**To:** Design, toys
**Subject:** Kick-off, push-along toy space rover

Our space range has a seated astronaut but nothing for him to drive. Retailers want a hand-sized toy space rover for children of four and up. A child pushes it forward, lets go, and it rolls on. There are no batteries and no electronics.

**Play**
- The astronaut sits under a clear canopy, which must open wide and stay open. He weighs 20 g, and is 28 mm wide and 40 mm tall when seated.
- One finger press on the roof makes a radar dish rise by itself from under a cover. The child puts it away by hand.
- A mock solar panel on each flank folds out, and stays where it is put, open or shut.

**Targets**
- 100,000 a year, at a factory cost of €3.20 or less.
- Closed, it fits a pack space of 170 × 120 × 95 mm (length, width, height).
- 220 g at most, without the astronaut.
- Released at 1 m/s on a hard floor, it coasts 2 m.
- It passes over an object 8 mm high without touching its belly.

**Abuse**
- A child leans on the roof, just behind the canopy, with 100 N, pulls a wheel with 90 N, and runs it head-on into a wall, which gives 75 N.
- 10 N sideways on the raised dish, 50 N on whatever releases it, and 10 N on every opening flap.
- Wheels held or twisted by hand must not break the drive.
- EN 71-1 applies, including the 0.34 N m twist on anything a child can grip.

**Our shop**
We mould and assemble plastic toys; small metal parts come from outside. We have no machining after moulding and no overmoulding. Assembly is by hand, with bench presses and simple jigs.

# The design

Positions are from the floor point midway between the axles: x across, y to the rear, z up.

**Rolling on without a battery**

1. *Store the push in a flywheel.* I estimate 160 g. At 1 m/s that is 0.08 J, so 2 m of coasting allows 0.04 N of drag, or 2.5% of the weight. Plain axle bearings alone take about 0.25 × 1.5/20.5 = 1.8%. Ballast raises drag and energy alike, so it gains nothing. A pull-back motor must first be wound backwards, and the brief wants a forward push.

2. *Gear it up 20 times.* A zinc disc 20 mm across and 4.6 mm thick has an inertia of about 470 g mm². On the axle itself it would act like 1 g. Three stages, 30:12, 32:12 and 36:12, make it act like 470 × 10⁻⁹ × (20/0.0205)² = 0.45 kg. Allowed drag rises to about 0.15 N, which must also cover the gears' friction. Two stages would give only 0.05 kg, and an ABS disc 0.07 kg.

3. *Let the flywheel slip.* A 2.2 N spring presses the disc on a 20° cone. With friction of 0.25 at a mean radius of 3 mm, it slips at 2.2/sin 20° × 0.25 × 3 = 4.8 N mm, or 0.1 N m at the axle. The first teeth then carry 100/7.5 = 13 N, about 22 MPa on a 4 mm face. Acetal and nylon gears alternate, so that unlike plastics mesh.

**Wheels, belly and axles**

4. *Four wheels of 41 mm.* Six would look the part, but add two wheels, two hubs and an axle; the cost aim rules them out. The gearbox reaches 9.7 mm below the axle and the floor is 1.5 mm thick, so the belly stands at 20.5 − 9.7 − 1.5 = 9.3 mm. A 38 mm wheel would leave 7.8 mm.

5. *3 mm steel axles in moulded holes.* Of 100 N on the roof at y −8, the front axle takes 60 N. On carpet, where the load sits at about the middle of the tread, each wheel bends it by 30 N × 16.5 mm, which gives 187 MPa. A 2.5 mm axle would see 320 MPa, above the roughly 300 MPa that drawn low-carbon steel bears. Brass bushes lose on cost.

6. *Hubs hold the wheels.* PP is tough and cheap but bonds badly. Each wheel is therefore keyed on a 7 mm hexagon and trapped under an ABS hub's head. The hub is pressed on the axle's knurled end. A 90 N pull asks about 1.5 MPa of shear there.

**A shell on a tub**

7. *Body over chassis, four screws from below.* Left and right halves would put a seam through nose, roof and hatch. Two ribs in the body stand on the chassis' rim at y −8.5. Under 100 N each bears 50 N on 1.48 × 1.17 mm, or 29 MPa; ABS yields at about 40 MPa.

8. *A bull bar that passes the blow on.* Two ribs on its stem stop 0.15 mm short of the body's front lip. A head-on 75 N reaches the lip at about 15 MPa instead of bending the stem further. A slanting hit on a wing's tip, which I estimate at 44 N, gives about 50 MPa near the root, so the wings are solid there.

**Three things that open**

9. *Canopy hinged at the nose.* Hinged at the roof, its 56 mm length would lie over button and hatch. From the nose it opens 164°, past centre, and rests on the bull bar's hoop. It is clear PC. Its 2.6 mm rod snaps through a 2.3 mm mouth in a slit lug on the body, and a pip holds it shut.

10. *A dish on a swinging arm.* Between lid and gearbox there are about 40 mm. A plunger with 30 mm of lift and 10 mm of guide would use them all, before the dish. The arm swings 85°, tilts the dish to 45° and pushes the lid open with its rim, so one spring does both. Dish, arm and lid weigh about 3 g; at 30 mm they need 0.9 N mm. The torsion spring gives about 10 N mm stowed and 3.5 N mm raised. The arm's 8 × 3.4 mm blade sees 14 MPa at 0.34 N m.

11. *A sliding catch under the button.* Ramps turn 2.6 mm of press into 1.5 mm of slide. The catch overlaps the lid by 0.9 mm, so it clears by 0.6 mm. Pressing the lid down stows the dish and latches it. The button stops on rails of the well, the cup that hangs under the roof.

12. *Panels with their own detents.* A moulded finger on each panel springs 1 mm past a bump in the well, near each end of 70° of travel. I estimate 25 N mm to move it; the panel's weight needs 0.034 N × 16 mm = 0.5 N mm. A link to the button would add pieces for play nobody asked for.

**How each family is made**

- *Body, seat, chassis, bull bar, well, button, lid, dish, arm, panels and plates, hubs, gearbox halves:* injection-moulded ABS, mostly 1.2 to 1.5 mm thick and drafted. Side pins and slides form bearings and detents, since nothing is machined later.
- *Canopy:* moulded PC, with a slide for each side pane.
- *Wheels:* moulded PP, cored from the inner side.
- *Gears:* axle gear, step gear and clutch collar in acetal, input gear and flywheel pinion in PA6. The catch is acetal too.
- *Flywheel:* die-cast zinc, with rim and cone in one die half so that they run true.
- *Axles, gear shafts, hinge pins:* C10C wire, cold-formed and knurled.
- *Springs:* coiled steel wire; one drawing serves catch and button.
- *Solar cells:* die-cut PET film.
- *Bought:* eight 2.3 × 8 mm screws.

There are no cables or hoses.

**Assembly, from the inside out**

1. Press hubs into wheels, and one wheel on each axle.
2. Press the gears on their shafts. Add flywheel, spring and collar.
3. Stand the gears in the case, grease teeth and journals but not the clutch, and bond the cover on.
4. Lay the gearbox in the chassis. Push the axles through; the rear one presses into its gear. Press on the other wheels.
5. Bond in the bull bar and set the seat on its pins.
6. Build arm, lift spring, catch and catch spring into the well.
7. In the upturned body lay button, spring and lid, then screw the well in. Close each panel with its plate and film, pin it on, and bond the dish.
8. Screw body to chassis. Snap the canopy on last, to spare it scratches.

Four screws open the toy for service. The gearbox is bonded and is replaced whole, after a rear hub has been pulled.

**Check against the brief**

- *100,000 a year:* moulding and forming suit it, but it isn't shown for assembly; putting 53 pieces together by hand has still to be timed.
- *Cost €3.20:* not costed; pieces, tools and labour must be priced before release. Shared axles, hinge pins, springs and screws, moulded bearings and four wheels serve it.
- *Pack space:* met, 154 × 106 × 82 mm over bull bar, wheels and roof rails, within 170 × 120 × 95 mm.
- *Mass 220 g:* to be weighed. The first estimate is 160 g; adding up the pieces gives about 183 g.
- *Coasting 2 m:* to be tested; gear friction is the unknown.
- *8 mm obstacle:* met, 9.3 mm, or about 9.0 mm with the axles' play taken up and the wheels standing between two treads.
- *Astronaut:* met, 34 mm between the armrests for his 28 mm, and nearly 50 mm from seat to canopy at the backrest for his 40 mm.
- *Canopy stays open:* met, past centre on its hoop.
- *Dish rises by itself:* met on torque; the one-finger press, estimated at 3 to 5 N, is to be tested.
- *Panels stay put:* to be tested.
- *100 N on the roof:* ribs (29 of 40 MPa) and axles (187 of 300 MPa) hold a centred load by calculation; the roof is to be tested. A lean right over one rib would put nearly all 100 N on it, up to 58 MPa, which is too much for ABS; a second rib beside each would halve that.
- *90 N on a wheel:* to be tested at the hub's press fit.
- *75 N head-on:* to be tested, though the lip's pressure is low, 15 MPa against a yield of about 40 MPa.
- *10 N on dish and flaps, 50 N on the button:* to be tested.
- *Forced wheels:* the clutch slips at about 0.1 N m; its friction is to be tested.
- *EN 71-1:* to be tested; the dish's bond is the doubtful place, not its blade.

Weak spots still open: 100 N on the roof right above the rear axle would put 50 N on each rear wheel and, on carpet, bend the axle at about 310 MPa, which is too much for this steel and calls for 3.2 mm wire (256 MPa) or a stronger grade. The front axle runs in walls only 1.5 mm thick, whose wear must be tested; pads like the rear ones would help. The bull bar's wings, at 50 MPa, are above the yield of ABS and need a root about a third thicker (28 MPa). The canopy's lug must flex every time the canopy is snapped in, so its strain has to be worked out.

design.py (build123d, millimetres) builds the pieces and their assembly, and ends with product, the parts list, where each made piece names the folder of its shop programs. Its other words: bodies: what moves as one, the first standing still; joins: how the copies of a body hold; joints: a tree, each at 0 in the pose drawn; stops: copies that meet at the end of a range; couples: gears, screws, belts and cables; followers: pushed along until they touch; rolls: how it runs on the floor; springs: their two ends; order: each copy with the way it comes from, and how far; show: about six seconds of the product at work; along: threaded on before the wire is fixed; limbs: a latch, tab or flap that bends as part of its piece; yearly: how many are made in a year; spec: the ratings, loads, sizes and flows of such a product; tools: tool points with their payload. Part 1 of 2:

FILE: design.py
"""Toy space rover: flywheel drive, hinged canopy, pop-up dish under a latched lid, two fold-out panels."""
from functools import cache
from math import acos, asin, atan, cos, degrees, pi, radians, sin, sqrt, tan

from build123d import *

# The nose points to -y. Shell pieces are drawn shut, about the floor point midway between the axles.
# In an outline, a third number is that corner's radius.

WALL, THIN_WALL = 1.5, 1.2
DRAFT, RIB_DRAFT, SLOT_DRAFT = 0.7, 0.6, 3
PLAY, GLUE_GAP = 0.2, 0.12  # running and glued fits, on the diameter
TIGHT = 0.04  # a bore under its shaft, whose knurl stands 0.16 over size
LEAD = 0.4  # chamfer that leads a part into its seat
SIDES = (1, -1)

# Wheels and axles
WIDTH, WHEELBASE, WHEEL_D, WHEEL_W = 106, 80, 41, 27.5
AXLE_Y, AXLE_Z, WHEEL_X = WHEELBASE / 2, WHEEL_D / 2, WIDTH / 2 - WHEEL_W
TREADS, TREAD_H, TREAD_ANGLE = 12, 0.9, 17
CROWN_Z, SHOULDER_Z, SHOULDER_L, FACE_R = 2.8, 18.8, 4.4, 14.7  # along the wheel, from its inner face
RECESS_R, RECESS_FLOOR_R, RECESS_Z = 12.7, 10.2, 18
TREAD_POCKET_R, TREAD_POCKET_W = (16, 18.8), 2.4
HUB_D, HUB_T = 19.6, 1.5
HUB_HEX, HUB_HEX_L, HUB_BOSS_D, HUB_END, SLEEVE_D, SLEEVE_END = 7, 3, 6.2, -1.2, 9.4, -1.6
AXLE_D, AXLE_L, AXLE_POINT, AXLE_BORE = 3, 83, 0.3, 3.25
AXLE_END_D, KNURL_L, MID_KNURL_L = 2.6, 8, 27  # the ends, knurl and all, pass freely through the axle gear

# Body
CAB_W, NOSE_Y, TAIL_Y, CAB_R, SKIRT_Z = 51.8, -72.4, 66, 5, 18.5
SILL_Z, CREASE_Z, ROOF_Z, ROOF_W = 51, 69, 79.5, 48.6
DECK_Y, SILL_Y, PILLAR_Y, ROOF_Y0, ROOF_Y1 = -63.8, -29.6, -15, -14.5, 50.5
CEILING_Z, FLANK_X = ROOF_Z - WALL, 25.5
TAIL_STEP = [(53, 63), (64.5, 58.5)]
FENDER_X, FENDER_Z, ARCH_Z, LIP_Z, LIP_T, STEP_Z = 37.5, 45, 42.3, 30.5, 2.3, 29
FRONT_FENDER = [(-64.2, 18), (-61.5, FENDER_Z), (-19.3, FENDER_Z), (-10.3, 18)]
REAR_FENDER = [(9.1, 18), (17.5, FENDER_Z), (57.5, FENDER_Z), (67.8, 18)]
HEM = [(-61, LIP_Z), (-48.5, ARCH_Z), (-25.5, ARCH_Z), (-16.5, 22), (-16.2, SKIRT_Z), (16.3, SKIRT_Z),
       (16.6, 23.8), (25, ARCH_Z), (51, ARCH_Z), (61.5, LIP_Z)]
STEP_X, STEP_TIERS, STEP_Y0, STEP_Y1 = 36.7, [(39, 22.5), (40.7, 20.7)], -13, 11.5
LIP_R, REAR_LIP_X, REAR_LIP_Y = 10.5, 30, 69.5
LOCKER, LOCKER_Y, LOCKER_H = (17, 11), -38, 2.4
SPOT_X, SPOT_R, SPOT_L = 30.2, 2.1, 2.4
TREAD_RIB, TREAD_RIB_H, TREAD_RIB_Y = (8.4, 1.5), 0.6, (-22.4, -25.4)
BARREL_AT, BARREL_STEPS = (47.3, 79.3), [(8, 13.2, 2), (13.2, 14.7, 2.4), (14.7, 16.2, 1.5)]  # from x, to x, radius
MARKER_AT, MARKER_R, MARKER_Z = (31.6, -61.9), 2.5, 38.5
RAIL_X, RAIL_W, RAIL_H, RAIL_Y, RAIL_PAD = 19.1, 5.6, 2.5, (-7.5, 44.5), 8.5
VENT, VENT_X = [(0, 70), (16, 70), (16, 77.4), (3, 77.4)], 26
VENT_SLAT = [(5.3, 74.4), (15, 74.4), (15, 76), (5.9, 76)]
FILLER_AT, FILLER_R, FILLER_H, GRIP, GRIP_H = (1.5, 52.5), 8, 0.6, (9.4, 2.4), 2.2
SCREW_D, SCREW_L, PILOT_D, BOSS_D, CLEAR_D = 2.3, 8, 1.9, 4.6, 2.6
FLANK_RIB_Y = -8.5
BODY_SCREWS = [(s * x, y, z) for x, y, z in ((15, -66.2, 41.5), (11, 59, 51)) for s in SIDES]  # boss ends

# Canopy
CANOPY_HINGE, CANOPY_OPEN = (0, -69, 55), 164
LUG_W, KNUCKLE_R, KNUCKLE_W = 11.4, 2.8, 3.2
PIVOT_D, CLIP_MOUTH, CLIP_SLIT = 2.6, 2.3, 1.2
PIP_W, PIP_R, PIP_AT = 2.4, 0.8, (-14.2, 77.2)  # snaps 0.3 under the roof's edge
KEEPER_W, KEEPER_H, KEEPER_RAKE = 7.5, 1.8, 0.5
CANOPY_W, CANOPY_NOSE_Y, CANOPY_WALL, FRAME_W, FRAME_H = 50.6, -70.4, 1.8, 2.6, 0.5
HOOD_ARC = [(-70.2, 53.5), (-56.5, 64.6), (-39.5, 71)]
BROW_Y, SCREEN_BULGE, CANOPY_CORNER = -30, 4.4, [(19, -70.7), (25.3, -68.2)]
GLASS = [(0, -62.6), (6.5, -62.6), (9, -65.6), (15.5, -65.6), (22.4, -61.8), (22.4, -34.2), (15.8, -36), (15.3, -33.6),
         (8.6, -34.8), (8.4, -37.6), (0, -38.2)]  # half of the sunk pane, seen from above
NOSE_STUD_D, NOSE_STUDS = 1.5, [(s * 13.3, -66.6) for s in SIDES]
CHEEK = [(-61.5, 57.5), (-37.5, 55), (-29.3, 59.5), (-39.5, 68.6), (-52, 64.3)]

# Hatch, dish and button
HATCH_Y, HATCH_D, HATCH_FLAT_Y, LID_D, LID_OPEN = 27.5, 31.6, 12.3, 31, 90
LID_HINGE, HATCH_RELIEF = (0, 46.1, 76.7), 0.8  # the shut lid lies sunk, so that the catch can reach over its edge
LID_SPARE, LID_PUSH = 15, 1  # degrees past upright, and past level to latch
LID_TAB_W, LID_PIN_D, LID_PIN_X, LID_KEEL, LID_BEVEL, NOTCH_Y, LID_STOP_H = 11.4, 2.4, 9, 1.1, (0.7, 1.05), 47.1, 2.5
LID_Z, LID_EDGE_Y = LID_HINGE[2] - WALL, HATCH_FLAT_Y + 0.3
DISH_D, DISH_DEPTH, DISH_T, DISH_TILT, DISH_AT = 25, 4.2, 1.3, 45, (0, 34.8, 90.5)
DISH_RIBS, DISH_RING_R, FEED_BASE_D, FEED_D, FEED_TOP = 16, 9, 7.4, 3.4, 2.2
SOCKET_Z, SOCKET_DEPTH = -8.4, 3.2
ARM_HINGE, ARM_STOW, ARM_W, ARM_T, ARM_HUB_R, ARM_SLEEVE_D, ARM_WEB_X = (0, 45.7, 69), 85, 8, 3.4, 1.85, 3.4, 1.7
KNEE_REACH, KNEE_ANGLE, THUMB_Z, THUMB_R = 7, 132, 73.3, 1.2
LIFT_WIRE, LIFT_R, LIFT_TURNS, LIFT_PITCH, LIFT_LEG, LIFT_PRELOAD, LIFT_X = 0.45, 2.05, 7, 0.5, 7, 45, 2.2
BUTTON, BUTTON_R, BUTTON_H = (18.4, 7.2), 1.8, 2.1
BUTTON_TRAVEL, SKIRT, SKIRT_R, GUIDE_GAP = 2.6, (20.6, 9.4), (1.4, 3.2), 0.15  # unlike corners let it in one way only
RAMP_X, RAMP_T, RAMP_FOOT_Y, RAMP_H = 5.2, 1.6, 1.6, 4.7
CATCH_W, CATCH_Y0, CATCH_Y1, CATCH_TRAVEL, NOSE_W, NOSE_BITE, NOSE_BEVEL = 13, -5.5, 9.2, 1.5, 8, 0.9, (0.5, 0.75)
CATCH_SPRING_D, CATCH_WIRE, CATCH_COILS, CATCH_FREE, CATCH_FITTED = 4, 0.3, 7, 13.5, 8.5  # 1.2 N; a second one lifts the button
PEDESTAL_W, SPIGOT, SPIGOT_L = 4.2, (2.9, 1.2), 1.4  # seats of both springs

WELL_W, WELL_Y0, WELL_Y1, WELL_Z, TRAY_Y, TRAY_Z = 42.8, 14.2, 43.8, 36, -10.5, 65
BAY_W, BAY_Y, BAY_Z, BAY_WALL = 12.4, ARM_HINGE[1] + LIFT_R + LIFT_WIRE / 2, 60.5, 1.4
TRAY_SCREWS = [(s * 15.2, 0, TRAY_Z) for s in SIDES]  # boss ends
TOWER_SCREWS = [(s * 17, 39.4, 70) for s in SIDES]
POST_D, POST_Y, POST_Z, FLOOR_RIBS = 6.6, 38, 42.5, (5.5, 9.5)
REST_T, REST_Y, REST_Z = 1.4, 29.5, 53  # the dish's lower stop
CATCH_LIP_Y, CATCH_LIP_W, REACTION_GAP = (6.2, 9.4), 1.4, 0.3
CHANNEL_X, CHANNEL_Y, CHANNEL_Z, GUARD_Z = 12.2, (29.7, 35.3), 58.5, 57  # in which a panel's finger runs
PLATE_Z = TRAY_Z + WALL
RAIL_TOP = PLATE_Z + 0.1
CATCH_SPRING_Y, CATCH_SPRING_Z = PEDESTAL_W / 2, TRAY_Z + CATCH_SPRING_D / 2 + 0.1
BUTTON_FOOT_Z, BUTTON_SEAT_Z = RAIL_TOP + BUTTON_TRAVEL, ROOF_Z + BUTTON_H - THIN_WALL
PEDESTAL_Z = BUTTON_SEAT_Z - CATCH_FITTED

# Panels, about their hinge
PANEL_X, PANEL_Y, PANEL_Z, PANEL_OPEN = 28.5, 33, 48.5, 70
PANEL_L, PANEL_H, PANEL_FOOT, PANEL_IN, PANEL_OUT = 33, 25, 3.5, -2.95, 5.1
PANEL_MID = PANEL_FOOT + PANEL_H / 2
PANEL_LUG_W, PANEL_LUG_R, BLOCK_L = 8.6, 2.4, 5.5
HINGE_PIN_D, HINGE_PIN_L, HINGE_BORE = 1.5, 16, 1.7  # also the dish arm's
HINGE_FLOOR_Y = PANEL_Y - HINGE_PIN_L / 2 - 0.4
BRACE, BRACE_Z, BRACE_H = (25, 10), 18.3, 0.6
FINGER_L, FINGER_DROP, FINGER_TIP_D = 15.5, 43, 4
FINGER_T, FINGER_H = (1.8, 1.1), (4.4, 3)  # at its root, at its tip
FINGER_ROOT, FINGER_ROOT_W, FINGER_BLEND, WINDOW_Z = 2.6, 6, 1.8, 55
DETENT, DETENT_PRELOAD, BUMP_R, BUMP_L = 1, 0.15, 0.7, 6.3
PLINTH_L, PLINTH_H, PLINTH_OUT = 26, 0.5, 3.6
GUSSET_T, GUSSET_H, GUSSET_Y = 0.9, 15, (-3.7, 0, 3.7)
FILM, FILM_R, FILM_T, FILM_X = (29.8, 20.8), 0.6, 0.2, PANEL_IN + 0.5
PEG_D, PEG_L, PLATE_PEGS = 2, 3, [(s * 9, PANEL_MID) for s in SIDES]

# Chassis and seat
TUB_W, TUB_Y0, TUB_Y1, TUB_Z, RIM_Z = 47.6, -70.2, 63.9, 9.3, 43
TUB_RAKE, BOW = 8, [(12.5, TUB_Y0), (TUB_W / 2, -58.5)]
TOWER_D, TOWER_BORE = 7.4, 4.8
BEARING_PAD, CRADLE = (1.3, 6.4), (1.4, 13)
SEAT_PINS, SEAT_PIN_D = [(s * 9, -30) for s in SIDES], 3
PAN_Z, PAN_Y0, PAN_Y1, FOOTWELL_Z, BACK_Y, SHOULDER_TOP = 28, -53.3, -25, 23.3, -16.3, 59.5
BACK_W, BOLSTER_ANGLE, HEADREST_W, HEADREST_Z = 26, 35, 23, 71
ARMREST_X, ARMREST_Y, ARMREST_FOOT_Y, SEAT_FRONT_W, SEAT_BLEND = 18, -42.3, -49, 43.6, 2.6
FIREWALL_Y, FIREWALL_W = -64.2, 20

# Bull bar
BAR_W, BAR_Z, BAR_END_Z, BAR_LOW_Z, BAR_Y0, BAR_Y1 = 65, 40.3, 33, 29.7, -83.6, -79.3
GRILLE_W, GRILLE_Z, GRILLE_Y0, GRILLE_Y1 = 22, 28, -84.6, -77.6
HOOP_W, HOOP_Z, HOOP_Y0, HOOP_T, EYE_X, EYE_R = 23, 50.1, -82.6, 2.2, 20.6, 5.4
MESH = [(11.8, 31.3), (30.8, 34.1), (30.8, 38.8), (11.8, 38.8)]
MESH_PITCH, MESH_CELL = 2.3, 1.7
WING_CORE, WING_CORE_X = 2.1, (15, 28)  # depth of a wing's hollow, which begins and reaches it at these
STEM_W, STEM_Y0, STEM_Z = 12, -79, 20
EAR_W, EAR_Y0, EAR_Y1, EAR_PARTING, HEEL_Z = 17, -68.2, -66.8, -67.1, 18
BUFFER_Z, BUFFER_GAP, NOSE_RIB_X, BULKHEAD_Z, BULKHEAD_RIB_X, BULKHEAD_RIB_Y = 35, 0.15, 4, 38, 5, -54

# Flywheel gearbox, along its own x from the rear axle
MODULE, PINION, WHEELS, SHIFT, BACKLASH = 0.5, 12, (30, 32, 36), 0.3, 0.08
SHAFTS = [sum(MODULE * (PINION + z) / 2 for z in WHEELS[:k]) for k in (1, 2, 3)]
SHAFT_D, SHAFT_L, SHAFT_POINT, SHAFT_BORE, SHOULDER_D, SHOULDER_T = 2, 34, 0.3, 2.15, 3.4, 0.8
CASE_R0, CASE_R1, CASE_HALF, FUNNEL_D, FUNNEL_L = 9.7, 12.2, 12.7, 4.8, 1.5
AXLE_BOSS, SHAFT_BOSS = [(8.8, 15.9), (5.8, 20.5)], [(6.6, 14.4), (4.6, 18.4)]  # steps: diameter, end
GEAR_HUB_D, GEAR_HUB_Z, SPACER_D, SPACER_BORE = 6, -14.5, 4.6, 2.3
CASE_RISE = asin((CASE_R1 - CASE_R0) / SHAFTS[-1])
CASE_PEGS = [(-CASE_R0 - 1.6, 0), (SHAFTS[-1] + CASE_R1 + 1.6, 0)]
GEAR_LEVELS = (-10.7, -5.5, -2.8, -0.2)  # where each stage's wheel, and last the flywheel, begins
GEAR_FACES, PINION_SPARE = (4, 2, 1.5), 0.5
SHOULDER_TOP_Z = GEAR_LEVELS[0] - PINION_SPARE  # each gear is pressed down to its shaft's shoulder
FLYWHEEL_D, DISC_T, DISC_BORE, CONE_ANGLE, CONE_SPARE = 20, 4.6, 4.3, 20, 0.4
CLUTCH_HUB_D, COLLAR_D, COLLAR_L = 4, 6, 2.5
CLUTCH_SPRING_D, CLUTCH_WIRE, CLUTCH_COILS, CLUTCH_FREE, CLUTCH_FITTED = 5.3, 0.4, 3, 7, 4  # 2.2 N; slips at 0.1 N m on the axle
CLUTCH_SPRING_Z = GEAR_LEVELS[3] + DISC_T
COLLAR_Z = CLUTCH_SPRING_Z + CLUTCH_FITTED


# ---------------------------------------------------------------- drawing aids

def level(z):
    return Plane.XY.offset(z)


def side(x):
    return Plane.YZ.offset(x)


def across(y):
    return Plane.XZ.offset(-y)


def outline(plane, corners):
    with BuildSketch(plane) as sketch:
        Polygon(*[c[:2] for c in corners], align=None)
        for u, v, radius in (c for c in corners if len(c) == 3):
            fillet(sketch.vertices().sort_by_distance((u, v, 0))[0], radius)
    return sketch.sketch


def rectangle(plane, u0, u1, v0, v1, radius=0):
    corner = (radius,) if radius else ()
    return outline(plane, [(u0, v0, *corner), (u1, v0, *corner), (u1, v1, *corner), (u0, v1, *corner)])


def centred(plane, size, at=(0, 0), radius=0):
    return rectangle(plane, at[0] - size[0] / 2, at[0] + size[0] / 2, at[1] - size[1] / 2, at[1] + size[1] / 2, radius)


def discs(plane, diameter, *centres):
    with BuildSketch(plane) as sketch:
        with Locations(*(centres or [(0, 0)])):
            Circle(diameter / 2)
    return sketch.sketch


def both_halves(half):
    """The whole of an outline from its right half, which runs from bottom to top."""
    return [*half, *[(-u, *rest) for u, *rest in reversed(half) if u]]


def inset_corners(corners, inset):
    """An open outline, moved to its right hand by inset; its ends stay level."""
    ways = [(Vector(b) - Vector(a)).normalized() for a, b in zip(corners, corners[1:])]
    normals = [Vector(w.Y, -w.X) for w in ways]
    shifts = [(a + b) / (1 + a.dot(b)) for a, b in zip(normals, normals[1:])]
    shifts = [Vector(1 / normals[0].X, 0), *shifts, Vector(1 / normals[-1].X, 0)]
    return [(u + s.X * inset, v + s.Y * inset) for (u, v), s in zip(corners, shifts)]


def prism(sketch, length, draft=0, mode=Mode.ADD):
    """Extrudes along the sketch's normal, or against it; draft narrows it on the way."""
    return extrude([f if length > 0 else -f for f in sketch.faces()], abs(length), taper=draft, mode=mode)


def through(sketch, width=200, mode=Mode.ADD):
    return extrude(sketch, width / 2, both=True, mode=mode)


def pad(sketch, length, draft, radius):
    """A drafted pad with its top edges rounded."""
    with BuildPart() as part:
        prism(sketch, length, draft)
        way = Axis((0, 0, 0), sketch.faces()[0].normal_at() * length)
        fillet(part.faces().sort_by(way)[-1].edges(), radius)
    return part.part


def slope(angle):
    return tan(radians(angle))


def post(x, y, foot, top, diameter, mode=Mode.ADD):
    """An upright, drafted round: diameter holds at its top, and it widens toward its foot."""
    with Locations((x, y, foot)):
        return Cone(diameter / 2 + (top - foot) * slope(RIB_DRAFT), diameter / 2, top - foot, align=(Align.CENTER, Align.CENTER, Align.MIN),
                    mode=mode)


def turned(profile, plane=Plane.XY):
    """A solid of revolution about the plane's normal, from (radius, height) corners."""
    with BuildPart() as part:
        revolve(outline(Plane.XZ, profile), Axis.Z)
    return part.part.moved(plane.location)


def led_bore(plane, diameter, depth, lead=LEAD):
    """A bore that runs against the plane's normal, with a cone at its mouth."""
    r = diameter / 2
    return turned([(0, -depth), (r, -depth), (r, -lead), (r + lead, 0), (r + lead, 0.3), (0, 0.3)], plane)


def swung(hinge, angle):
    """Turns about a hinge that lies along x."""
    return Pos(hinge) * Rot(angle, 0, 0) * Pos(hinge).inverse()


# ---------------------------------------------------------------- body

CAB_PROFILE = [(SILL_Y, SILL_Z), (PILLAR_Y, CREASE_Z + 0.5), (ROOF_Y0, ROOF_Z)]


def bulkhead_y(z):
    """The front face of the chassis' bulkhead, behind the bull bar."""
    return EAR_Y1 + (z - TUB_Z) * slope(RIB_DRAFT)


def cab_section(inset=0):
    """All that lies between the flanks, nose and tail."""
    with BuildPart() as part:
        plan = rectangle(level(SKIRT_Z), inset - CAB_W / 2, CAB_W / 2 - inset, NOSE_Y + inset, TAIL_Y - inset, CAB_R - inset)
        prism(plan, ROOF_Z - SKIRT_Z + 1, DRAFT)
        eaves = (ROOF_W / 2 - inset, ROOF_Z - inset) if inset else (ROOF_W / 2, ROOF_Z, 0.8)
        half = [(30, 0), (30, CREASE_Z - 7 - inset), (ROOF_W / 2 + 0.5 - inset, CREASE_Z + 0.4 - inset / 2), eaves]
        through(outline(Plane.XZ, both_halves(half)), mode=Mode.INTERSECT)
    return part.part


def fender(corners, inset):
    with BuildPart() as part:
        prism(outline(side(FLANK_X - 3), inset_corners(corners, inset)), FENDER_X - FLANK_X + 4, DRAFT)
        foot = FENDER_X - inset + (FENDER_Z - 10) * slope(DRAFT)
        through(outline(Plane.XZ, [(0, 10), (foot, 10), (FENDER_X - inset, FENDER_Z), (0, FENDER_Z)]), mode=Mode.INTERSECT)
        if not inset:
            skirt = part.faces().sort_by(Axis.X)[-1]
            fillet(skirt.edges().sort_by(Axis.Z)[1:], 0.6)
    return part.part


def running_board(inset):
    section = [(FLANK_X - 3, SKIRT_Z), (STEP_X + 0.2 - inset, SKIRT_Z), (STEP_X - inset, STEP_Z - inset), (FLANK_X - 3, STEP_Z + 0.3 - inset)]
    with BuildPart() as part:
        through(outline(Plane.XZ, section), 36)
    return part.part


def under_hem():
    """All that lies below the body's lower edge, with the wheel arches."""
    with BuildPart() as part:
        through(outline(Plane.YZ, [(-120, -20), (-120, LIP_Z), *HEM, (120, LIP_Z), (120, -20)]))
    return part.part


@cache
def body_skin():
    with BuildPart() as half:
        add([fender(FRONT_FENDER, 0), fender(REAR_FENDER, 0), running_board(0)])
        for x, z in STEP_TIERS:
            add(pad(rectangle(level(SKIRT_Z), STEP_X - 2, x, STEP_Y0, STEP_Y1), z - SKIRT_Z, 2, 0.4))
        # locker and spot lamp on the front fender, marker lamp on its face
        add(pad(centred(level(FENDER_Z - 1), LOCKER, (FLANK_X, LOCKER_Y), 1), LOCKER_H + 1, 5, 0.7))
        add(pad(discs(across(LOCKER_Y), 2 * SPOT_R, (SPOT_X, FENDER_Z - 0.4)), LOCKER[1] / 2 + SPOT_L, 0, 0.8))
        add(pad(discs(level(LIP_Z), 2 * MARKER_R, MARKER_AT), MARKER_Z - LIP_Z, 1, 1.8))
        for y in TREAD_RIB_Y:
            prism(centred(level(FENDER_Z - 0.3), TREAD_RIB, (FLANK_X, y)), TREAD_RIB_H + 0.3, 10)
        # stepped barrel behind the hatch
        for x0, x1, radius in BARREL_STEPS:
            prism(discs(side(x0), 2 * radius, BARREL_AT), x1 - x0)
        # hinge blocks of the panel
        block = [(FLANK_X - 1, FENDER_Z - 1), (PANEL_X + KNUCKLE_R + 0.1, FENDER_Z - 1), (PANEL_X + KNUCKLE_R, PANEL_Z + 2.4, 2.4),
                 (FLANK_X - 1, PANEL_Z + 2.4)]
        with BuildPart():
            through(outline(across(PANEL_Y), block), 40)
            prism(centred(level(FENDER_Z - 1), (30, PANEL_LUG_W + 2 * BLOCK_L), (PANEL_X, PANEL_Y)), 10, 1, Mode.INTERSECT)
            prism(centred(level(PANEL_Z + 3), (12, PANEL_LUG_W + PLAY + 0.1), (PANEL_X, PANEL_Y)), -8, RIB_DRAFT, Mode.SUBTRACT)
        # vent, filler cap and its grip
        add(pad(outline(side(ROOF_W / 2 - 0.5), VENT), VENT_X - ROOF_W / 2 + 0.5, 8, 0.4))
        prism(outline(side(VENT_X), VENT_SLAT), 0.5, 15)
        add(pad(discs(side(FLANK_X - 1), 2 * FILLER_R, FILLER_AT), 1 + FILLER_H, 10, 0.4))
        add(pad(centred(side(FLANK_X), GRIP, (FILLER_AT[0], FILLER_AT[1] + 1)), GRIP_H, 5, 0.5))
        # roof rail, with a pad at each end
        add(pad(rectangle(level(ROOF_Z), RAIL_X - RAIL_W / 2 + 0.2, RAIL_X + RAIL_W / 2 - 0.2, RAIL_Y[0] + 3, RAIL_Y[1] - 3), RAIL_H - 0.3, 5, 0.4))
        for y in (RAIL_Y[0] + RAIL_PAD / 2, RAIL_Y[1] - RAIL_PAD / 2):
            add(pad(centred(level(ROOF_Z), (RAIL_W, RAIL_PAD), (RAIL_X, y)), RAIL_H, 6, 0.5))
    with BuildPart() as skin:
        add(cab_section())
        profile = [(-80, 0), (-80, SILL_Z), *CAB_PROFILE, (ROOF_Y1, ROOF_Z, 1.5), (*TAIL_STEP[0], 3), (*TAIL_STEP[1], 3), (TAIL_Y + 3, 40),
                   (TAIL_Y + 3, 0)]
        through(outline(Plane.YZ, profile), mode=Mode.INTERSECT)
        add(half.part)
        mirror(half.part, Plane.YZ)
        for lip in ([(FENDER_X, NOSE_Y - 0.05, LIP_R), (FENDER_X, HEM[0][0] + 1)], [(REAR_LIP_X, HEM[-1][0]), (REAR_LIP_X, REAR_LIP_Y, 3)]):
            add(pad(outline(level(LIP_Z), both_halves(lip)), LIP_T, 2, 0.8))
        # lug of the canopy
        _, y, z = CANOPY_HINGE
        through(outline(Plane.YZ, [(y - KNUCKLE_R - 0.1, SILL_Z), (y + KNUCKLE_R + 0.1, SILL_Z), (y + KNUCKLE_R, z), (y - KNUCKLE_R, z)]), LUG_W)
        through(discs(Plane.YZ, 2 * KNUCKLE_R, (y, z)), LUG_W)
        # rib on which the lid comes to rest
        _, y, z = LID_HINGE
        y += (ROOF_Z + LID_STOP_H - z) * slope(LID_SPARE)
        reach = BARREL_STEPS[0][0] + 0.3
        prism(rectangle(level(ROOF_Z - 0.5), -reach, reach, y, y + 1.8), LID_STOP_H + 0.5)
        add(under_hem(), mode=Mode.SUBTRACT)
    return skin.part


@cache
def body_room():
    """The hollow of the body, open at the cockpit."""
    with BuildPart() as half:
        add([fender(FRONT_FENDER, WALL), fender(REAR_FENDER, WALL), running_board(WALL)])
        prism(rectangle(level(SKIRT_Z), STEP_X - 3, STEP_TIERS[0][0] - WALL, STEP_Y0 + WALL, STEP_Y1 - WALL), 2.4, 2)
        prism(rectangle(level(FENDER_Z - 3), FLANK_X + 0.3, FLANK_X + LOCKER[0] / 2 - WALL, LOCKER_Y - 4, LOCKER_Y + 4), LOCKER_H + 3 - WALL, 3)
        prism(rectangle(level(CEILING_Z - 1), RAIL_X - 1.2, RAIL_X + 1.2, RAIL_Y[0] + 2, RAIL_Y[1] - 2), RAIL_H + 0.7, 4)
        prism(rectangle(level(CEILING_Z - 1), LID_PIN_X + 1.7, BARREL_STEPS[1][1] - 0.8, BARREL_AT[0] - 0.9, BARREL_AT[0] + 0.9), 2.9, 4)
        prism(centred(level(FENDER_Z - 3), (4.2, PANEL_LUG_W + 2 * BLOCK_L - 3.2), (PANEL_X - 0.3, PANEL_Y)), 4, 2)
    with BuildPart() as room:
        add(cab_section(WALL))
        tail = inset_corners([(ROOF_Y1 - 0.3, ROOF_Z + 2), *TAIL_STEP, (TAIL_Y + 3, 40)], WALL)
        profile = [(-80, 0), (-80, SILL_Z - WALL), (DECK_Y, SILL_Z - WALL), (DECK_Y, ROOF_Z), (tail[0][0], ROOF_Z), *tail[1:], (TAIL_Y + 3, 0)]
        through(outline(Plane.YZ, profile), mode=Mode.INTERSECT)
        add(half.part)
        mirror(half.part, Plane.YZ)
    return room.part


def panel_windows():
    """The openings through fender and flank for the panels' fingers."""
    corners = [(FLANK_X - 3, ARCH_Z - 1), (PANEL_X + 1.5, ARCH_Z - 1), (PANEL_X + 1.4, FENDER_Z + 0.3), (FLANK_X + 1, FENDER_Z + 0.3),
               (FLANK_X + 0.3, WINDOW_Z), (FLANK_X - 3, WINDOW_Z)]
    with BuildPart() as part:
        through(outline(across(PANEL_Y), corners), 20)
        prism(centred(level(ARCH_Z - 1), (30, PANEL_LUG_W + PLAY + 0.3), (PANEL_X, PANEL_Y)), 20, SLOT_DRAFT, Mode.INTERSECT)
        mirror(about=Plane.YZ)
    return part.part


def clip_profile():
    """Makes a spring hook of the lug: the canopy's rod snaps in from behind, and a round-ended slit frees the hook's post."""
    _, y, z = CANOPY_HINGE
    r, lip = (PIVOT_D + PLAY) / 2, CLIP_MOUTH / 2
    with BuildSketch(Plane.YZ) as sketch:
        with Locations((y, z)):
            Circle(r)
            Polygon((0, -lip), (r, -lip), (3, -lip - 0.6), (3, lip + 0.6), (r, lip), (0, lip), align=None)
        SlotCenterPoint((y - r + CLIP_SLIT / 2, z - 1.5), (y - r + CLIP_SLIT / 2, SILL_Z + 0.3 + CLIP_SLIT / 2), CLIP_SLIT)
        with Locations((y - r, z)):
            Rectangle(CLIP_SLIT, 1, align=(Align.MIN, Align.MAX))
    return sketch.sketch


def hinge_bores():
    """For the panels' pins, open to the rear."""
    mouth = PANEL_Y + PANEL_LUG_W / 2 + BLOCK_L - 0.1
    return [led_bore(Plane((s * PANEL_X, mouth, PANEL_Z), z_dir=(0, 1, 0)), HINGE_BORE, mouth - HINGE_FLOOR_Y) for s in SIDES]


def skirt_outline(z, grow):
    """Of the button's skirt, and of the sleeve that guides it."""
    x, y = [v / 2 + grow for v in SKIRT]
    return outline(level(z), both_halves([(x, -y, SKIRT_R[0] + grow), (x, y, SKIRT_R[1] + grow)]))


@cache
def make_body():
    with BuildPart() as body:
        add(body_skin())
        add(body_room(), mode=Mode.SUBTRACT)
        # hatch, notch for the lid's tab, button hole
        with BuildSketch(level(CEILING_Z - 1)):
            SlotCenterPoint((0, HATCH_Y + HATCH_RELIEF / 2), (0, HATCH_Y), HATCH_D)
            with Locations((0, HATCH_FLAT_Y)):
                Rectangle(HATCH_D, 2, align=(Align.CENTER, Align.MAX), mode=Mode.SUBTRACT)
            with Locations((0, NOTCH_Y)):
                Rectangle(LID_TAB_W + 2 * PLAY, 8, align=(Align.CENTER, Align.MAX))
            RectangleRounded(BUTTON[0] + 2 * PLAY, BUTTON[1] + 2 * PLAY, BUTTON_R + PLAY)
        extrude(amount=4, mode=Mode.SUBTRACT)
        add(panel_windows(), mode=Mode.SUBTRACT)
        through(clip_profile(), LUG_W + 1, Mode.SUBTRACT)
        add(hinge_bores(), mode=Mode.SUBTRACT)
        # keeper of the canopy's pip: the roof's edge is raked along the pip's path
        keeper = [(ROOF_Y0, ROOF_Z), (ROOF_Y0 + KEEPER_RAKE, CEILING_Z), (ROOF_Y0 - 1, CEILING_Z)]
        through(outline(Plane.YZ, keeper), KEEPER_W, Mode.SUBTRACT)
        # saddles of the lid's pins, which the well closes
        _, y, z = LID_HINGE
        x, r = LID_TAB_W / 2 + PLAY, (LID_PIN_D + PLAY) / 2
        with BuildPart():
            prism(rectangle(level(CEILING_Z), x, LID_PIN_X + 1.4, y - r - 1.7, y + r + 2.6), z - r + PLAY - CEILING_Z)
            prism(outline(side(x), [(y - r, z), (y - r - 0.1, z - r), (y + r + 0.1, z - r), (y + r, z)]), LID_PIN_X + PLAY - x, mode=Mode.SUBTRACT)
            prism(discs(side(x), 2 * r, (y, z)), LID_PIN_X + PLAY - x, mode=Mode.SUBTRACT)
            mirror(about=Plane.YZ)
        # sleeve that guides the button; it keeps the catch's spring down, and its toe the catch's front end
        foot = CATCH_SPRING_Z + CATCH_SPRING_D / 2 + PLAY
        with BuildPart():
            prism(skirt_outline(CEILING_Z, GUIDE_GAP + 1.05), foot - CEILING_Z, RIB_DRAFT)
            prism(skirt_outline(foot, GUIDE_GAP), CEILING_Z - foot, RIB_DRAFT, Mode.SUBTRACT)
            y = -SKIRT[1] / 2 - GUIDE_GAP
            prism(rectangle(level(foot), -RAMP_X, RAMP_X, y - 0.95, y), PLATE_Z + GUIDE_GAP - foot)
        # ribs that stand on the chassis' rim, under the roof's front edge
        with BuildPart():
            x = TUB_W / 2 - WALL - 0.35
            prism(rectangle(level(CEILING_Z), x, FLANK_X + 1, FLANK_RIB_Y - 0.95, FLANK_RIB_Y + 0.95), RIM_Z - CEILING_Z, RIB_DRAFT)
            mirror(about=Plane.YZ)
            add(cab_section(WALL / 2), mode=Mode.INTERSECT)
        # ribs that back the nose where the bull bar bears on it
        for s in SIDES:
            prism(rectangle(level(SILL_Z - WALL), s * NOSE_RIB_X - 0.65, s * NOSE_RIB_X + 0.65, NOSE_Y + 0.8, bulkhead_y(BULKHEAD_Z) - 0.1),
                  LIP_Z + WALL - SILL_Z, RIB_DRAFT)
        # screw bosses
        for x, y, z in [*BODY_SCREWS, *TRAY_SCREWS, *TOWER_SCREWS]:
            with BuildPart():
                with Locations((x, y, z)):
                    Cone(BOSS_D / 2, BOSS_D / 2 + 14 * slope(RIB_DRAFT), 14, align=(Align.CENTER, Align.CENTER, Align.MIN))
                add(body_skin(), mode=Mode.INTERSECT)
            depth = CEILING_Z - z if z >= TRAY_Z else SCREW_L - 0.2  # cored on up to the roof, against sink marks
            prism(discs(level(z), PILOT_D, (x, y)), depth, RIB_DRAFT, Mode.SUBTRACT)
    return body.part


# ---------------------------------------------------------------- chassis and seat

GEARBOX = Plane((0, AXLE_Y, AXLE_Z), x_dir=(0, -cos(CASE_RISE), sin(CASE_RISE)), z_dir=(1, 0, 0)).location
FLYWHEEL_AT = (GEARBOX * Pos(SHAFTS[-1], 0)).position


def tub(inset):
    """Raked at both ends, and pointed like a bow below the nose."""
    with BuildPart() as part:
        prism(rectangle(level(RIM_Z), inset - TUB_W / 2, TUB_W / 2 - inset, TUB_Y0 + inset, TUB_Y1 - inset, 4 - inset), TUB_Z + inset - RIM_Z, DRAFT)
        fillet(part.faces().sort_by(Axis.Z)[0].edges(), 3 - inset)
        y0, y1, keel = TUB_Y0 + TUB_RAKE + inset * sqrt(2), TUB_Y1 - TUB_RAKE - inset * sqrt(2), TUB_Z - 5
        through(outline(Plane.YZ, [(y0 + 5, keel), (y1 - 5, keel), (y1 + 40, keel + 45), (y0 - 40, keel + 45)]), mode=Mode.INTERSECT)
        (x0, y0), (x1, y1) = [(x, y + inset * sqrt(2)) for x, y in BOW]
        cheek = prism(outline(level(TUB_Z - 1), [(x0 - 6, y0 - 6), (x1 + 6, y0 - 6), (x1 + 6, y1 + 6)]), LIP_Z + 2 + inset - TUB_Z, 1, Mode.SUBTRACT)
        mirror(cheek, Plane.YZ, Mode.SUBTRACT)
    return part.part


def tower_bores():
    """The wells of the four screws, from below."""
    with BuildPart() as part:
        for x, y, z in BODY_SCREWS:
            post(x, y, TUB_Z - 1, z - WALL, TOWER_BORE)
            prism(discs(level(z), CLEAR_D, (x, y)), -WALL)
    return part.part


def slot_from_above(plane, u, z, width, top):
    flare = (top - z) * slope(SLOT_DRAFT)
    with BuildSketch(plane) as sketch:
        with Locations((u, z)):
            Circle(width / 2)
            Polygon(*both_halves([(width / 2, 0), (width / 2 + flare, top - z)]), align=None)
    return sketch.sketch


def wall_slots():
    """Through both side walls, for the panels' fingers."""
    with BuildPart() as part:
        through(slot_from_above(Plane.YZ, PANEL_Y, RIM_Z - 2, 4, RIM_Z))
    return part.part


def axle_bearings():
    """Closed holes in the side walls, which carry the rover on both axles."""
    x = TUB_W / 2 - (RIM_Z - AXLE_Z) * slope(DRAFT)
    return [led_bore(Plane((s * x, y, AXLE_Z), z_dir=(s, 0, 0)), AXLE_BORE, WALL + BEARING_PAD[0] + 0.3) for y in (-AXLE_Y, AXLE_Y) for s in SIDES]


def stem_slot():
    """Through the front wall, for the bull bar."""
    foot = STEM_W / 2 + 0.1
    with BuildPart() as part:
        prism(outline(across(EAR_Y0), both_halves([(foot, STEM_Z), (foot + (RIM_Z - STEM_Z) * slope(SLOT_DRAFT), RIM_Z)])), 5)
    return part.part


@cache
def make_chassis():
    floor = TUB_Z + WALL
    with BuildPart() as inside:
        for x, y, z in BODY_SCREWS:
            post(x, y, TUB_Z, z + 1, TOWER_D)
        prism(discs(level(TUB_Z), SEAT_PIN_D + 2.8, *SEAT_PINS), PAN_Z - WALL - TUB_Z, RIB_DRAFT)
        # bulkhead behind the bull bar, from tower to tower, and ribs that brace it under the footwell
        prism(rectangle(level(TUB_Z), -13, 13, EAR_Y1, FIREWALL_Y - 0.75), BULKHEAD_Z - TUB_Z, RIB_DRAFT)
        for s in SIDES:
            prism(rectangle(level(TUB_Z), s * BULKHEAD_RIB_X - 0.65, s * BULKHEAD_RIB_X + 0.65, EAR_Y1 + 1, BULKHEAD_RIB_Y),
                  FOOTWELL_Z - WALL - 0.3 - TUB_Z, RIB_DRAFT)
        for s in SIDES:  # ribs that tie the walls before and behind the front axle
            prism(centred(level(TUB_Z), (TUB_W, WALL), (0, s * 3.2 - AXLE_Y)), AXLE_Z + 2.5 - TUB_Z, RIB_DRAFT)
        for s in SIDES:  # cradle of the gearbox, and ribs that tie it to the walls
            for y, z in ((AXLE_Y, AXLE_Z), (FLYWHEEL_AT.Y, FLYWHEEL_AT.Z)):
                prism(centred(level(TUB_Z), CRADLE, (s * (CASE_HALF + PLAY + CRADLE[0] / 2), y)), z + 1 - TUB_Z, RIB_DRAFT)
                prism(centred(level(TUB_Z), (16, 1.4), (s * (CASE_HALF + 8.6), y + 5.7)), AXLE_Z - 2 - TUB_Z, RIB_DRAFT)
            # pad that lengthens the rear bearing, and backs the gearbox while the axle is pressed in
            x = AXLE_BOSS[1][1] + PLAY - (AXLE_Z - TUB_Z) * slope(RIB_DRAFT)
            prism(centred(level(TUB_Z), (6, BEARING_PAD[1]), (s * (x + 3), AXLE_Y)), AXLE_Z + BEARING_PAD[1] / 2 - TUB_Z, RIB_DRAFT)
        add(tub(WALL / 2) + prism(rectangle(level(RIM_Z), -TUB_W / 2, TUB_W / 2, 0, TUB_Y1), 10, mode=Mode.PRIVATE), mode=Mode.INTERSECT)
    with BuildPart() as chassis:
        add(tub(0))
        add(tub(WALL), mode=Mode.SUBTRACT)
        add(inside.part)
        for x, y, z in BODY_SCREWS:
            prism(discs(level(z + 2), BOSS_D + 0.6, (x, y)), -2, 5, Mode.SUBTRACT)  # register of the body's boss
        add(tower_bores(), mode=Mode.SUBTRACT)
        prism(discs(level(PAN_Z - WALL), SEAT_PIN_D + PLAY, *SEAT_PINS), floor - PAN_Z + WALL, RIB_DRAFT, Mode.SUBTRACT)
        add([wall_slots(), stem_slot()], mode=Mode.SUBTRACT)
        add(axle_bearings(), mode=Mode.SUBTRACT)
        for at, boss in (((AXLE_Y, AXLE_Z), AXLE_BOSS), ((FLYWHEEL_AT.Y, FLYWHEEL_AT.Z), SHAFT_BOSS)):
            through(slot_from_above(Plane.YZ, *at, boss[0][0] + 0.6, RIM_Z), 2 * (CASE_HALF + PLAY + CRADLE[0]) + 0.2, Mode.SUBTRACT)
    return chassis.part


@cache
def seat_form(inset):
    """The solid under the seat's upper face, or with an inset under its lower face."""
    lean = Vector(0, PAN_Y1 - BACK_Y, PAN_Z - SHOULDER_TOP)
    wall_y, reach = ROOF_Y0 + 0.6, 45
    line = [(-90, 0), (-89, FOOTWELL_Z), (PAN_Y0 - 0.4, FOOTWELL_Z), (PAN_Y0, PAN_Z), (PAN_Y1, PAN_Z), (BACK_Y, SHOULDER_TOP),
            (wall_y - 1, SHOULDER_TOP), (wall_y, CEILING_Z)]
    radii = [None, None, None, 3.2 - inset, 2 + inset, None, None, None]
    bench = [(*c, r) if r else c for c, r in zip(inset_corners(line, inset), radii)]
    with BuildPart() as half:
        # bolster beside the backrest
        x0, y0 = BACK_W / 2, BACK_Y + inset / cos(radians(BOLSTER_ANGLE)) - inset * 0.25
        plan = [(x0 - 2, y0 + 2 * slope(BOLSTER_ANGLE)), (reach, y0 - (reach - x0) * slope(BOLSTER_ANGLE)), (reach, 10), (x0 - 2, 10)]
        with BuildPart() as bolster:
            extrude(outline(level(SHOULDER_TOP - inset), plan), lean.length * 1.2, dir=lean)
            if not inset:
                fillet(bolster.faces().sort_by(Axis.Z)[-1].edges().sort_by(Axis.Y)[0], 1.5)
        # armrest, which lies on the chassis' rim
        top, radius = RIM_Z + WALL - inset, 3.4 - inset
        rest = [(ARMREST_FOOT_Y - 1 + inset, FOOTWELL_Z - inset), (ARMREST_Y - 2.6 + inset, top, 3.6 - inset), (-10, top), (-10, FOOTWELL_Z - inset)]
        with BuildPart() as armrest:
            prism(outline(side(ARMREST_X - 2), rest), reach - ARMREST_X + 2)
            through(outline(Plane.XZ, [(ARMREST_X - 1.5 + inset, 20), (ARMREST_X + 0.8 + inset, 50), (0, 50), (0, 20)]), mode=Mode.SUBTRACT)
            edges = armrest.faces().sort_by(Axis.X)[0].edges()
            fillet([e for e in edges if e.center().Z > PAN_Z and e.center().Y < -11], radius - 0.2)
    with BuildPart() as headrest:
        foot = HEADREST_W / 2 - inset
        front = both_halves([(foot + 0.3, SHOULDER_TOP - 8), (foot, HEADREST_Z - inset, 4.2 - inset)])
        prism(outline(across(-5), front), 15)
        through(outline(Plane.YZ, [(BACK_Y - 1.2 + inset, 50), (BACK_Y - 0.4 + inset, 80), (-30, 80), (-30, 50)]), mode=Mode.SUBTRACT)
        if not inset:
            fillet(headrest.faces().sort_by(Axis.Y)[0].edges().sort_by(Axis.Z)[1:], WALL)
    with BuildPart() as form:
        through(outline(Plane.YZ, [*bench, (20, CEILING_Z), (20, 0)]), 2 * reach)
        add([half.part, headrest.part])
        mirror(half.part, Plane.YZ)
        # blends where the armrests meet pan and bolsters
        on_pan = form.edges().filter_by_position(Axis.Z, PAN_Z - inset - 0.01, PAN_Z - inset + 0.01)
        at_sides = on_pan.filter_by(lambda edge: BACK_W / 2 < abs(edge.center().X) < reach - 1)
        feet = at_sides.filter_by_position(Axis.Y, ARMREST_FOOT_Y - 1, PAN_Y1 - 1.6)
        backs = [form.edges().sort_by_distance((s * (ARMREST_X + inset), PAN_Y1 - 1.5, PAN_Z + 7))[0] for s in SIDES]
        fillet([*feet, *backs], SEAT_BLEND + inset / 2)
    return form.part


@cache
def make_seat():
    with BuildPart() as seat:
        add(seat_form(0))
        add(seat_form(WALL), mode=Mode.SUBTRACT)
        add(cab_section(WALL + PLAY), mode=Mode.INTERSECT)
        plan = [(FIREWALL_W / 2, FIREWALL_Y - 0.85), (FIREWALL_W / 2, FIREWALL_Y + 3.2), (SEAT_FRONT_W / 2 - 4.3, FIREWALL_Y + 3.2),
                (SEAT_FRONT_W / 2, FIREWALL_Y + 7.5),
                (SEAT_FRONT_W / 2, ARMREST_Y), (30, ARMREST_Y), (30, 0)]
        prism(outline(level(FOOTWELL_Z - WALL), both_halves(plan)), 60, RIB_DRAFT, Mode.INTERSECT)
        # recess under the roof's edge, and in it the slot for the canopy's pip
        prism(rectangle(level(CEILING_Z - 2.2), -5, 5, ROOF_Y0, ROOF_Y0 + 1.1), 3, mode=Mode.SUBTRACT)
        prism(centred(level(CEILING_Z), (KEEPER_W, 6), (0, ROOF_Y0)), -KEEPER_H, SLOT_DRAFT, Mode.SUBTRACT)
        # firewall that the nose keeps down, and two locating pins
        prism(centred(level(FOOTWELL_Z), (FIREWALL_W - 0.4, 1.6), (0, FIREWALL_Y)), SILL_Z - WALL - PLAY - FOOTWELL_Z, RIB_DRAFT)
        prism(discs(level(PAN_Z - WALL), SEAT_PIN_D, *SEAT_PINS), -PEG_L)
        chamfer(seat.edges().filter_by(GeomType.CIRCLE).filter_by(lambda e: abs(e.radius - SEAT_PIN_D / 2) < 0.001).group_by(Axis.Z)[0], 0.4)
    return seat.part


# ---------------------------------------------------------------- bull bar

BAR_OUTLINE = both_halves([(GRILLE_W / 2, BAR_LOW_Z - 0.1), (BAR_W / 2, BAR_END_Z), (BAR_W / 2, BAR_Z)])


def buffer():
    """Two ribs on the stem, from the grille back to the nose: they pass a head-on blow straight to the body."""
    y0, y1 = GRILLE_Y0 + 2, NOSE_Y - 0.05 - BUFFER_GAP
    with BuildPart() as part:
        for s in SIDES:
            prism(rectangle(across(y0), s * NOSE_RIB_X - 0.95, s * NOSE_RIB_X + 0.95, LIP_Z - 1.2, BUFFER_Z), y0 - y1, RIB_DRAFT)
        through(outline(Plane.YZ, [(y1 - 1.5, BUFFER_Z + 0.5), (y1, BUFFER_Z - 2), (y1, BUFFER_Z + 0.5)]), mode=Mode.SUBTRACT)
    return part.part


def bar_hollows():
    """Cored from behind."""
    with BuildPart() as part:
        hollow = [(GRILLE_W / 2 + 0.2, BAR_LOW_Z + 1.3), (BAR_W / 2 - 1.3, BAR_END_Z + 1.2), (BAR_W / 2 - 1.3, BAR_Z - 1.3),
                  (GRILLE_W / 2 + 0.2, BAR_Z - 1.3)]
        prism(outline(across(BAR_Y1), hollow), WING_CORE, 1)
        # a slanting blow lands on a wing's tip, so its wall thickens toward a solid root
        x0, x1 = WING_CORE_X
        through(outline(Plane.XY, [(0, BAR_Y1), (x0, BAR_Y1), (x1, BAR_Y1 - WING_CORE), (0, BAR_Y1 - WING_CORE)]), mode=Mode.SUBTRACT)
        mirror(about=Plane.YZ)
        depth = GRILLE_Y1 - GRILLE_Y0 - 2.4
        prism(rectangle(across(GRILLE_Y1), 1.4 - GRILLE_W / 2, GRILLE_W / 2 - 1.4, LIP_Z + 0.1, BAR_Z - 1.4), depth, 1)
        add(buffer(), mode=Mode.SUBTRACT)
        rear = bulkhead_y(LIP_Z)
        prism(rectangle(across(rear), 1.4 - STEM_W / 2, STEM_W / 2 - 1.4, STEM_Z + 1.4, LIP_Z - 1.7), rear - STEM_Y0 - WALL, 1)
    return part.part

@cache
def make_bull_bar():
    with BuildPart() as half:
        add(pad(discs(across(BAR_Y1), 2 * EYE_R, (EYE_X, BAR_Z - 0.3)), BAR_Y1 - HOOP_Y0, 1, 0.6))
        through(discs(across(BAR_Y1), 2 * (EYE_R - 2.5), (EYE_X, BAR_Z - 0.3)), 20, Mode.SUBTRACT)
        through(rectangle(across(BAR_Y1), 0, 40, 0, BAR_Z - 1), 20, Mode.SUBTRACT)
    with BuildPart() as mesh:
        prism(outline(across(BAR_Y0), MESH), -0.5, 10)
        with BuildSketch(across(BAR_Y0 + 0.5)) as cells:
            with Locations(((MESH[0][0] + MESH[1][0]) / 2, 35.4)):
                with HexLocations(MESH_PITCH / 2, 9, 4):
                    RegularPolygon(MESH_CELL / 2, 6, major_radius=False)
            add(offset(outline(Plane.XY, MESH), -0.2, kind=Kind.INTERSECTION, mode=Mode.PRIVATE), mode=Mode.INTERSECT)
        extrude([f for f in cells.sketch.faces() if f.area > 1.2], -0.5)
        mirror(about=Plane.YZ)
    with BuildPart() as bar:
        add(pad(outline(across(BAR_Y1), BAR_OUTLINE), BAR_Y1 - BAR_Y0, 1, 0.4))
        add(pad(rectangle(across(GRILLE_Y1), -GRILLE_W / 2, GRILLE_W / 2, GRILLE_Z, BAR_Z + 0.1), GRILLE_Y1 - GRILLE_Y0, 1, 0.4))
        add(half.part)
        mirror(half.part, Plane.YZ)
        # hoop, on which the open canopy lies
        hoop = both_halves([(HOOP_W / 2 + 0.8, BAR_Z - 1), (HOOP_W / 2 - 0.4, HOOP_Z, 1.2)])
        add(pad(outline(across(BAR_Y1), hoop), BAR_Y1 - HOOP_Y0, 1, 0.4))
        x = HOOP_W / 2 - HOOP_T
        through(outline(across(BAR_Y1), both_halves([(x - 3, BAR_Z + 1.3, 1), (x, BAR_Z + 3.5, 1), (x - 0.3, HOOP_Z - 1.8, 0.6)])), 20, Mode.SUBTRACT)
        # stem, which drops into the chassis' slot
        prism(rectangle(across(EAR_PARTING), -STEM_W / 2, STEM_W / 2, STEM_Z, GRILLE_Z), EAR_PARTING - STEM_Y0, RIB_DRAFT)
        prism(rectangle(across(STEM_Y0), 0.2 - STEM_W / 2, STEM_W / 2 - 0.2, GRILLE_Z - 1, LIP_Z - PLAY), STEM_Y0 - EAR_Y1 - 1, RIB_DRAFT)
        # ears: a wedge that fills the pocket between the chassis' front wall and its bulkhead, and is bonded there
        top = GRILLE_Z - 0.8
        front = [(TUB_Y0 + WALL + (RIM_Z - z) * slope(DRAFT) + GLUE_GAP / 2, z) for z in (top, HEEL_Z + 1.2)]
        through(outline(Plane.YZ, [*front, (front[1][0] + LEAD, HEEL_Z), (EAR_Y1 + 1, HEEL_Z), (EAR_Y1 + 1, top)]), EAR_W)
        rear = [(bulkhead_y(z) - GLUE_GAP / 2, z) for z in (TUB_Z, RIM_Z)]
        through(outline(Plane.YZ, [*rear, (0, RIM_Z), (0, TUB_Z)]), mode=Mode.SUBTRACT)
        add(buffer())
        add(bar_hollows(), mode=Mode.SUBTRACT)
        # honeycomb fields, and the grille with its slats and two bolt heads
        add(mesh.part, mode=Mode.SUBTRACT)
        prism(rectangle(across(GRILLE_Y0), -7.8, 7.8, GRILLE_Z + 1.6, BAR_Z - 1.6, 1), -0.6, 10, Mode.SUBTRACT)
        for k in range(4):
            prism(centred(across(GRILLE_Y0 + 0.6), (1.7, 5.6), ((k - 1.5) * 3.2, GRILLE_Z + 5)), -0.6, 5, Mode.SUBTRACT)
        prism(discs(across(GRILLE_Y0 + 0.6), 2, *[(s * 6.1, BAR_Z - 3.1) for s in SIDES]), 0.6, 10)
    return bar.part


# ---------------------------------------------------------------- canopy

CANOPY_HEM = [(CANOPY_NOSE_Y, SILL_Z + 0.45), (CANOPY_NOSE_Y + 5, SILL_Z), (SILL_Y - 0.3, SILL_Z), (PILLAR_Y - 0.3, CREASE_Z + 0.5),
              (ROOF_Y0 - 0.3, ROOF_Z)]


@cache
def canopy_form(inset, side_inset):
    """The solid under the canopy's frame, or under its pane or inner face."""
    top, half_w = ROOF_Z - inset, CANOPY_W / 2 - side_inset
    nose, mid, crease = [(y + inset * ny, z - inset * nz) for (y, z), (ny, nz) in zip(HOOD_ARC, ((1, 0.45), (0.5, 0.87), (0.45, 0.95)))]
    brow = (BROW_Y + inset * 0.38, top)
    with BuildPart() as form:
        with BuildSketch(Plane.YZ):
            with BuildLine():
                ThreePointArc(nose, mid, crease)
                Polyline(crease, brow, (0, top), (0, 45), (nose[0] - 0.5, 45), nose)
            make_face()
        extrude(amount=30, both=True)
        # the windscreen bulges forward between the side frames
        edge = CANOPY_W / 2 - FRAME_W + 1
        with BuildSketch(level(top)) as plan:
            with BuildLine():
                ThreePointArc((-edge, brow[0] + 0.2), (0, brow[0] - SCREEN_BULGE), (edge, brow[0] + 0.2))
                Polyline((edge, brow[0] + 0.2), (edge, -10), (-edge, -10), (-edge, brow[0] + 0.2))
            make_face()
        rake = Vector(0, crease[0] - brow[0], crease[1] - brow[1])
        extrude(plan.sketch, rake.length * 1.4, dir=rake)
        taper = (CANOPY_W - ROOF_W) / 2 / (ROOF_Z - SILL_Z)
        section = both_halves([(half_w + taper * (SILL_Z - 45), 45), (half_w - taper * (85 - SILL_Z), 85)])
        through(outline(Plane.XZ, section), mode=Mode.INTERSECT)
        (x0, y0), (x1, y1) = [(x, y + inset * 1.1) for x, y in CANOPY_CORNER]
        prism(outline(level(45), both_halves([(x0 - (x1 - x0), y0 - (y1 - y0)), (x1 + (x1 - x0), y1 + (y1 - y0)), (x1 + (x1 - x0), 5)])),
              40, 1, Mode.INTERSECT)
    return form.part


def under_canopy():
    with BuildPart() as part:
        through(outline(Plane.YZ, [(-110, 20), (-110, CANOPY_HEM[0][1]), *CANOPY_HEM, (20, ROOF_Z), (20, 20)]))
    return part.part


@cache
def make_canopy():
    _, y, z = CANOPY_HINGE
    gap = LUG_W / 2 + PLAY
    with BuildPart() as pane:
        prism(outline(level(SILL_Z), both_halves(GLASS)), 40)
        add(canopy_form(FRAME_H, -1), mode=Mode.SUBTRACT)
    with BuildPart() as half:
        prism(discs(side(gap), 2 * KNUCKLE_R, (y, z)), KNUCKLE_W)
        fillet(half.edges().sort_by(Axis.X)[-1], 0.8)
    with BuildPart() as cheek:
        prism(outline(side(0), CHEEK), 30)
        add(canopy_form(-2, 0.2), mode=Mode.SUBTRACT)
        mirror(about=Plane.YZ)
    with BuildPart() as canopy:
        add(canopy_form(0, 0))
        add([pane.part, cheek.part], mode=Mode.SUBTRACT)
        add([canopy_form(CANOPY_WALL, WALL), under_canopy()], mode=Mode.SUBTRACT)
        prism(discs(level(z - 1.2), NOSE_STUD_D, *NOSE_STUDS), 2.2)
        prism(rectangle(level(SILL_Z - 1), -gap, gap, y - 5, y + KNUCKLE_R + 0.3), 15, mode=Mode.SUBTRACT)
        add(half.part)
        mirror(half.part, Plane.YZ)
        through(discs(Plane.YZ, PIVOT_D, (y, z)), 2 * gap)  # hinge rod
        # pip on the rear edge, and its rib
        y, z = PIP_AT
        rib = [(y - 6, ROOF_Z - CANOPY_WALL), (y - 0.2, z + 0.05 - PIP_R), (y, z), CANOPY_HEM[-1], (y - 6, ROOF_Z)]
        through(outline(Plane.YZ, rib) + discs(Plane.YZ, 2 * PIP_R, PIP_AT), PIP_W)
    return canopy.part


# ---------------------------------------------------------------- hatch

DISH = Pos(DISH_AT) * Rot(DISH_TILT, 0, 0)
RAMP = CATCH_TRAVEL / BUTTON_TRAVEL
RAIL_X0 = CATCH_W / 2 + GUIDE_GAP
LID_SEAT_Z = LID_Z - (LID_HINGE[1] - HATCH_Y + sqrt((LID_D / 2 - 0.4) ** 2 - RAIL_X0 ** 2)) * slope(LID_PUSH)


@cache
def make_lid():
    _, y, z = LID_HINGE
    with BuildPart() as lid:
        add(pad(discs(level(z), LID_D, (0, HATCH_Y)), -WALL, 2, 0.4))
        # straight edge, bevelled below to push the catch aside
        edge = [(LID_EDGE_Y, z), (LID_EDGE_Y, LID_Z + LID_BEVEL[1]), (LID_EDGE_Y + LID_BEVEL[0], LID_Z)]
        through(outline(Plane.YZ, [*edge, (0, LID_Z), (0, z)]), mode=Mode.SUBTRACT)
        keel = LID_Z - LID_KEEL  # stiffens the lid where it meets its stop
        through(outline(Plane.YZ, [(y, z), (y, LID_Z), (y - 3, keel), (y - 6, keel), (y - 14, LID_Z), (y - 14, z)]), LID_TAB_W)
        through(discs(Plane.YZ, 2 * WALL, (y, z)), LID_TAB_W)
        through(discs(Plane.YZ, LID_PIN_D, (y, z)), 2 * LID_PIN_X)
    return lid.part


@cache
def make_dish():
    """About the middle of its rim."""
    r = DISH_D / 2

    def bowl(lift):
        with BuildSketch(Plane.XZ) as section:
            with BuildLine():
                TangentArc((0, lift - DISH_DEPTH), (r, lift), tangent=(1, 0))
                Polyline((r, lift), (r, -12), (0, -12), (0, lift - DISH_DEPTH))
            make_face()
        with BuildPart() as part:
            revolve(section.sketch, Axis.Z)
        return part.part

    with BuildPart() as ribs:
        with BuildSketch(level(-8)):
            with PolarLocations((r - 0.3) / 2 + 1.5, DISH_RIBS, 5):
                Rectangle(r - 3.3, 0.6)
            add(discs(Plane.XY, 2 * DISH_RING_R + 0.6) - discs(Plane.XY, 2 * DISH_RING_R - 0.6))
        extrude(amount=10)
        add(bowl(0.25), mode=Mode.INTERSECT)
    with BuildPart() as dish:
        add([bowl(0), ribs.part])
        add(bowl(-DISH_T), mode=Mode.SUBTRACT)
        add(pad(discs(level(-DISH_DEPTH - 0.5), FEED_BASE_D), 1.8, 10, 0.4))
        add(pad(discs(level(-DISH_DEPTH), FEED_D + 0.3), DISH_DEPTH + FEED_TOP, 2, 1.2))
        # socket of the arm's blade
        z = -DISH_DEPTH - 0.1
        prism(centred(level(z), (ARM_W + 3.2, ARM_T + 3.2), radius=1.6), SOCKET_Z - z, 1)
        prism(centred(level(SOCKET_Z), (ARM_W + GLUE_GAP, ARM_T + GLUE_GAP)), SOCKET_DEPTH, mode=Mode.SUBTRACT)
        prism(centred(level(SOCKET_Z), (ARM_W + 0.8, ARM_T + 0.8)), LEAD, 45, Mode.SUBTRACT)
    return dish.part


@cache
def make_dish_arm():
    """Drawn raised."""
    hub = Vector(ARM_HINGE[1:])
    elbow, tip = [Vector(tuple((DISH * Pos(0, 0, z)).position)[1:]) for z in (SOCKET_Z - 1.2, SOCKET_Z + SOCKET_DEPTH)]
    knee, thumb = hub + Vector(KNEE_REACH, 0).rotate(Axis.Z, KNEE_ANGLE), Vector(BAY_Y - THUMB_R, THUMB_Z)
    end = BAY_W / 2 - PLAY
    with BuildSketch(Plane.YZ) as lower:  # its thumb is the raised stop
        for b, width in ((knee, ARM_T), (thumb, 2 * THUMB_R)):
            SlotCenterPoint((hub + b) / 2, b, width)
        with Locations(hub):
            Circle(ARM_HUB_R)
        fillet(lower.vertices().sort_by_distance((hub + (knee + thumb) / 2) / 2)[0], 0.4)
    with BuildSketch(Plane.YZ) as upper:  # the spring's leg lies under its knee
        SlotCenterPoint((knee + elbow) / 2, elbow, ARM_T)
        with Locations((elbow + tip) / 2):
            Rectangle(ARM_T, (tip - elbow).length, rotation=DISH_TILT)
        fillet(upper.vertices().sort_by_distance(elbow + Vector(-ARM_T / 2, -0.7))[0], 0.4)
    with BuildPart() as arm:
        for section, length in ((lower, ARM_WEB_X), (lower, -end), (upper, ARM_W / 2), (upper, -ARM_W / 2)):
            prism(section.sketch, length, RIB_DRAFT)
        prism(discs(side(ARM_WEB_X), ARM_SLEEVE_D, hub), end - ARM_WEB_X, RIB_DRAFT)  # mandrel of the spring
        add(led_bore(Plane((end, *ARM_HINGE[1:]), z_dir=(1, 0, 0)), HINGE_PIN_D - TIGHT / 2, 2 * end, SHAFT_POINT), mode=Mode.SUBTRACT)
    return arm.part
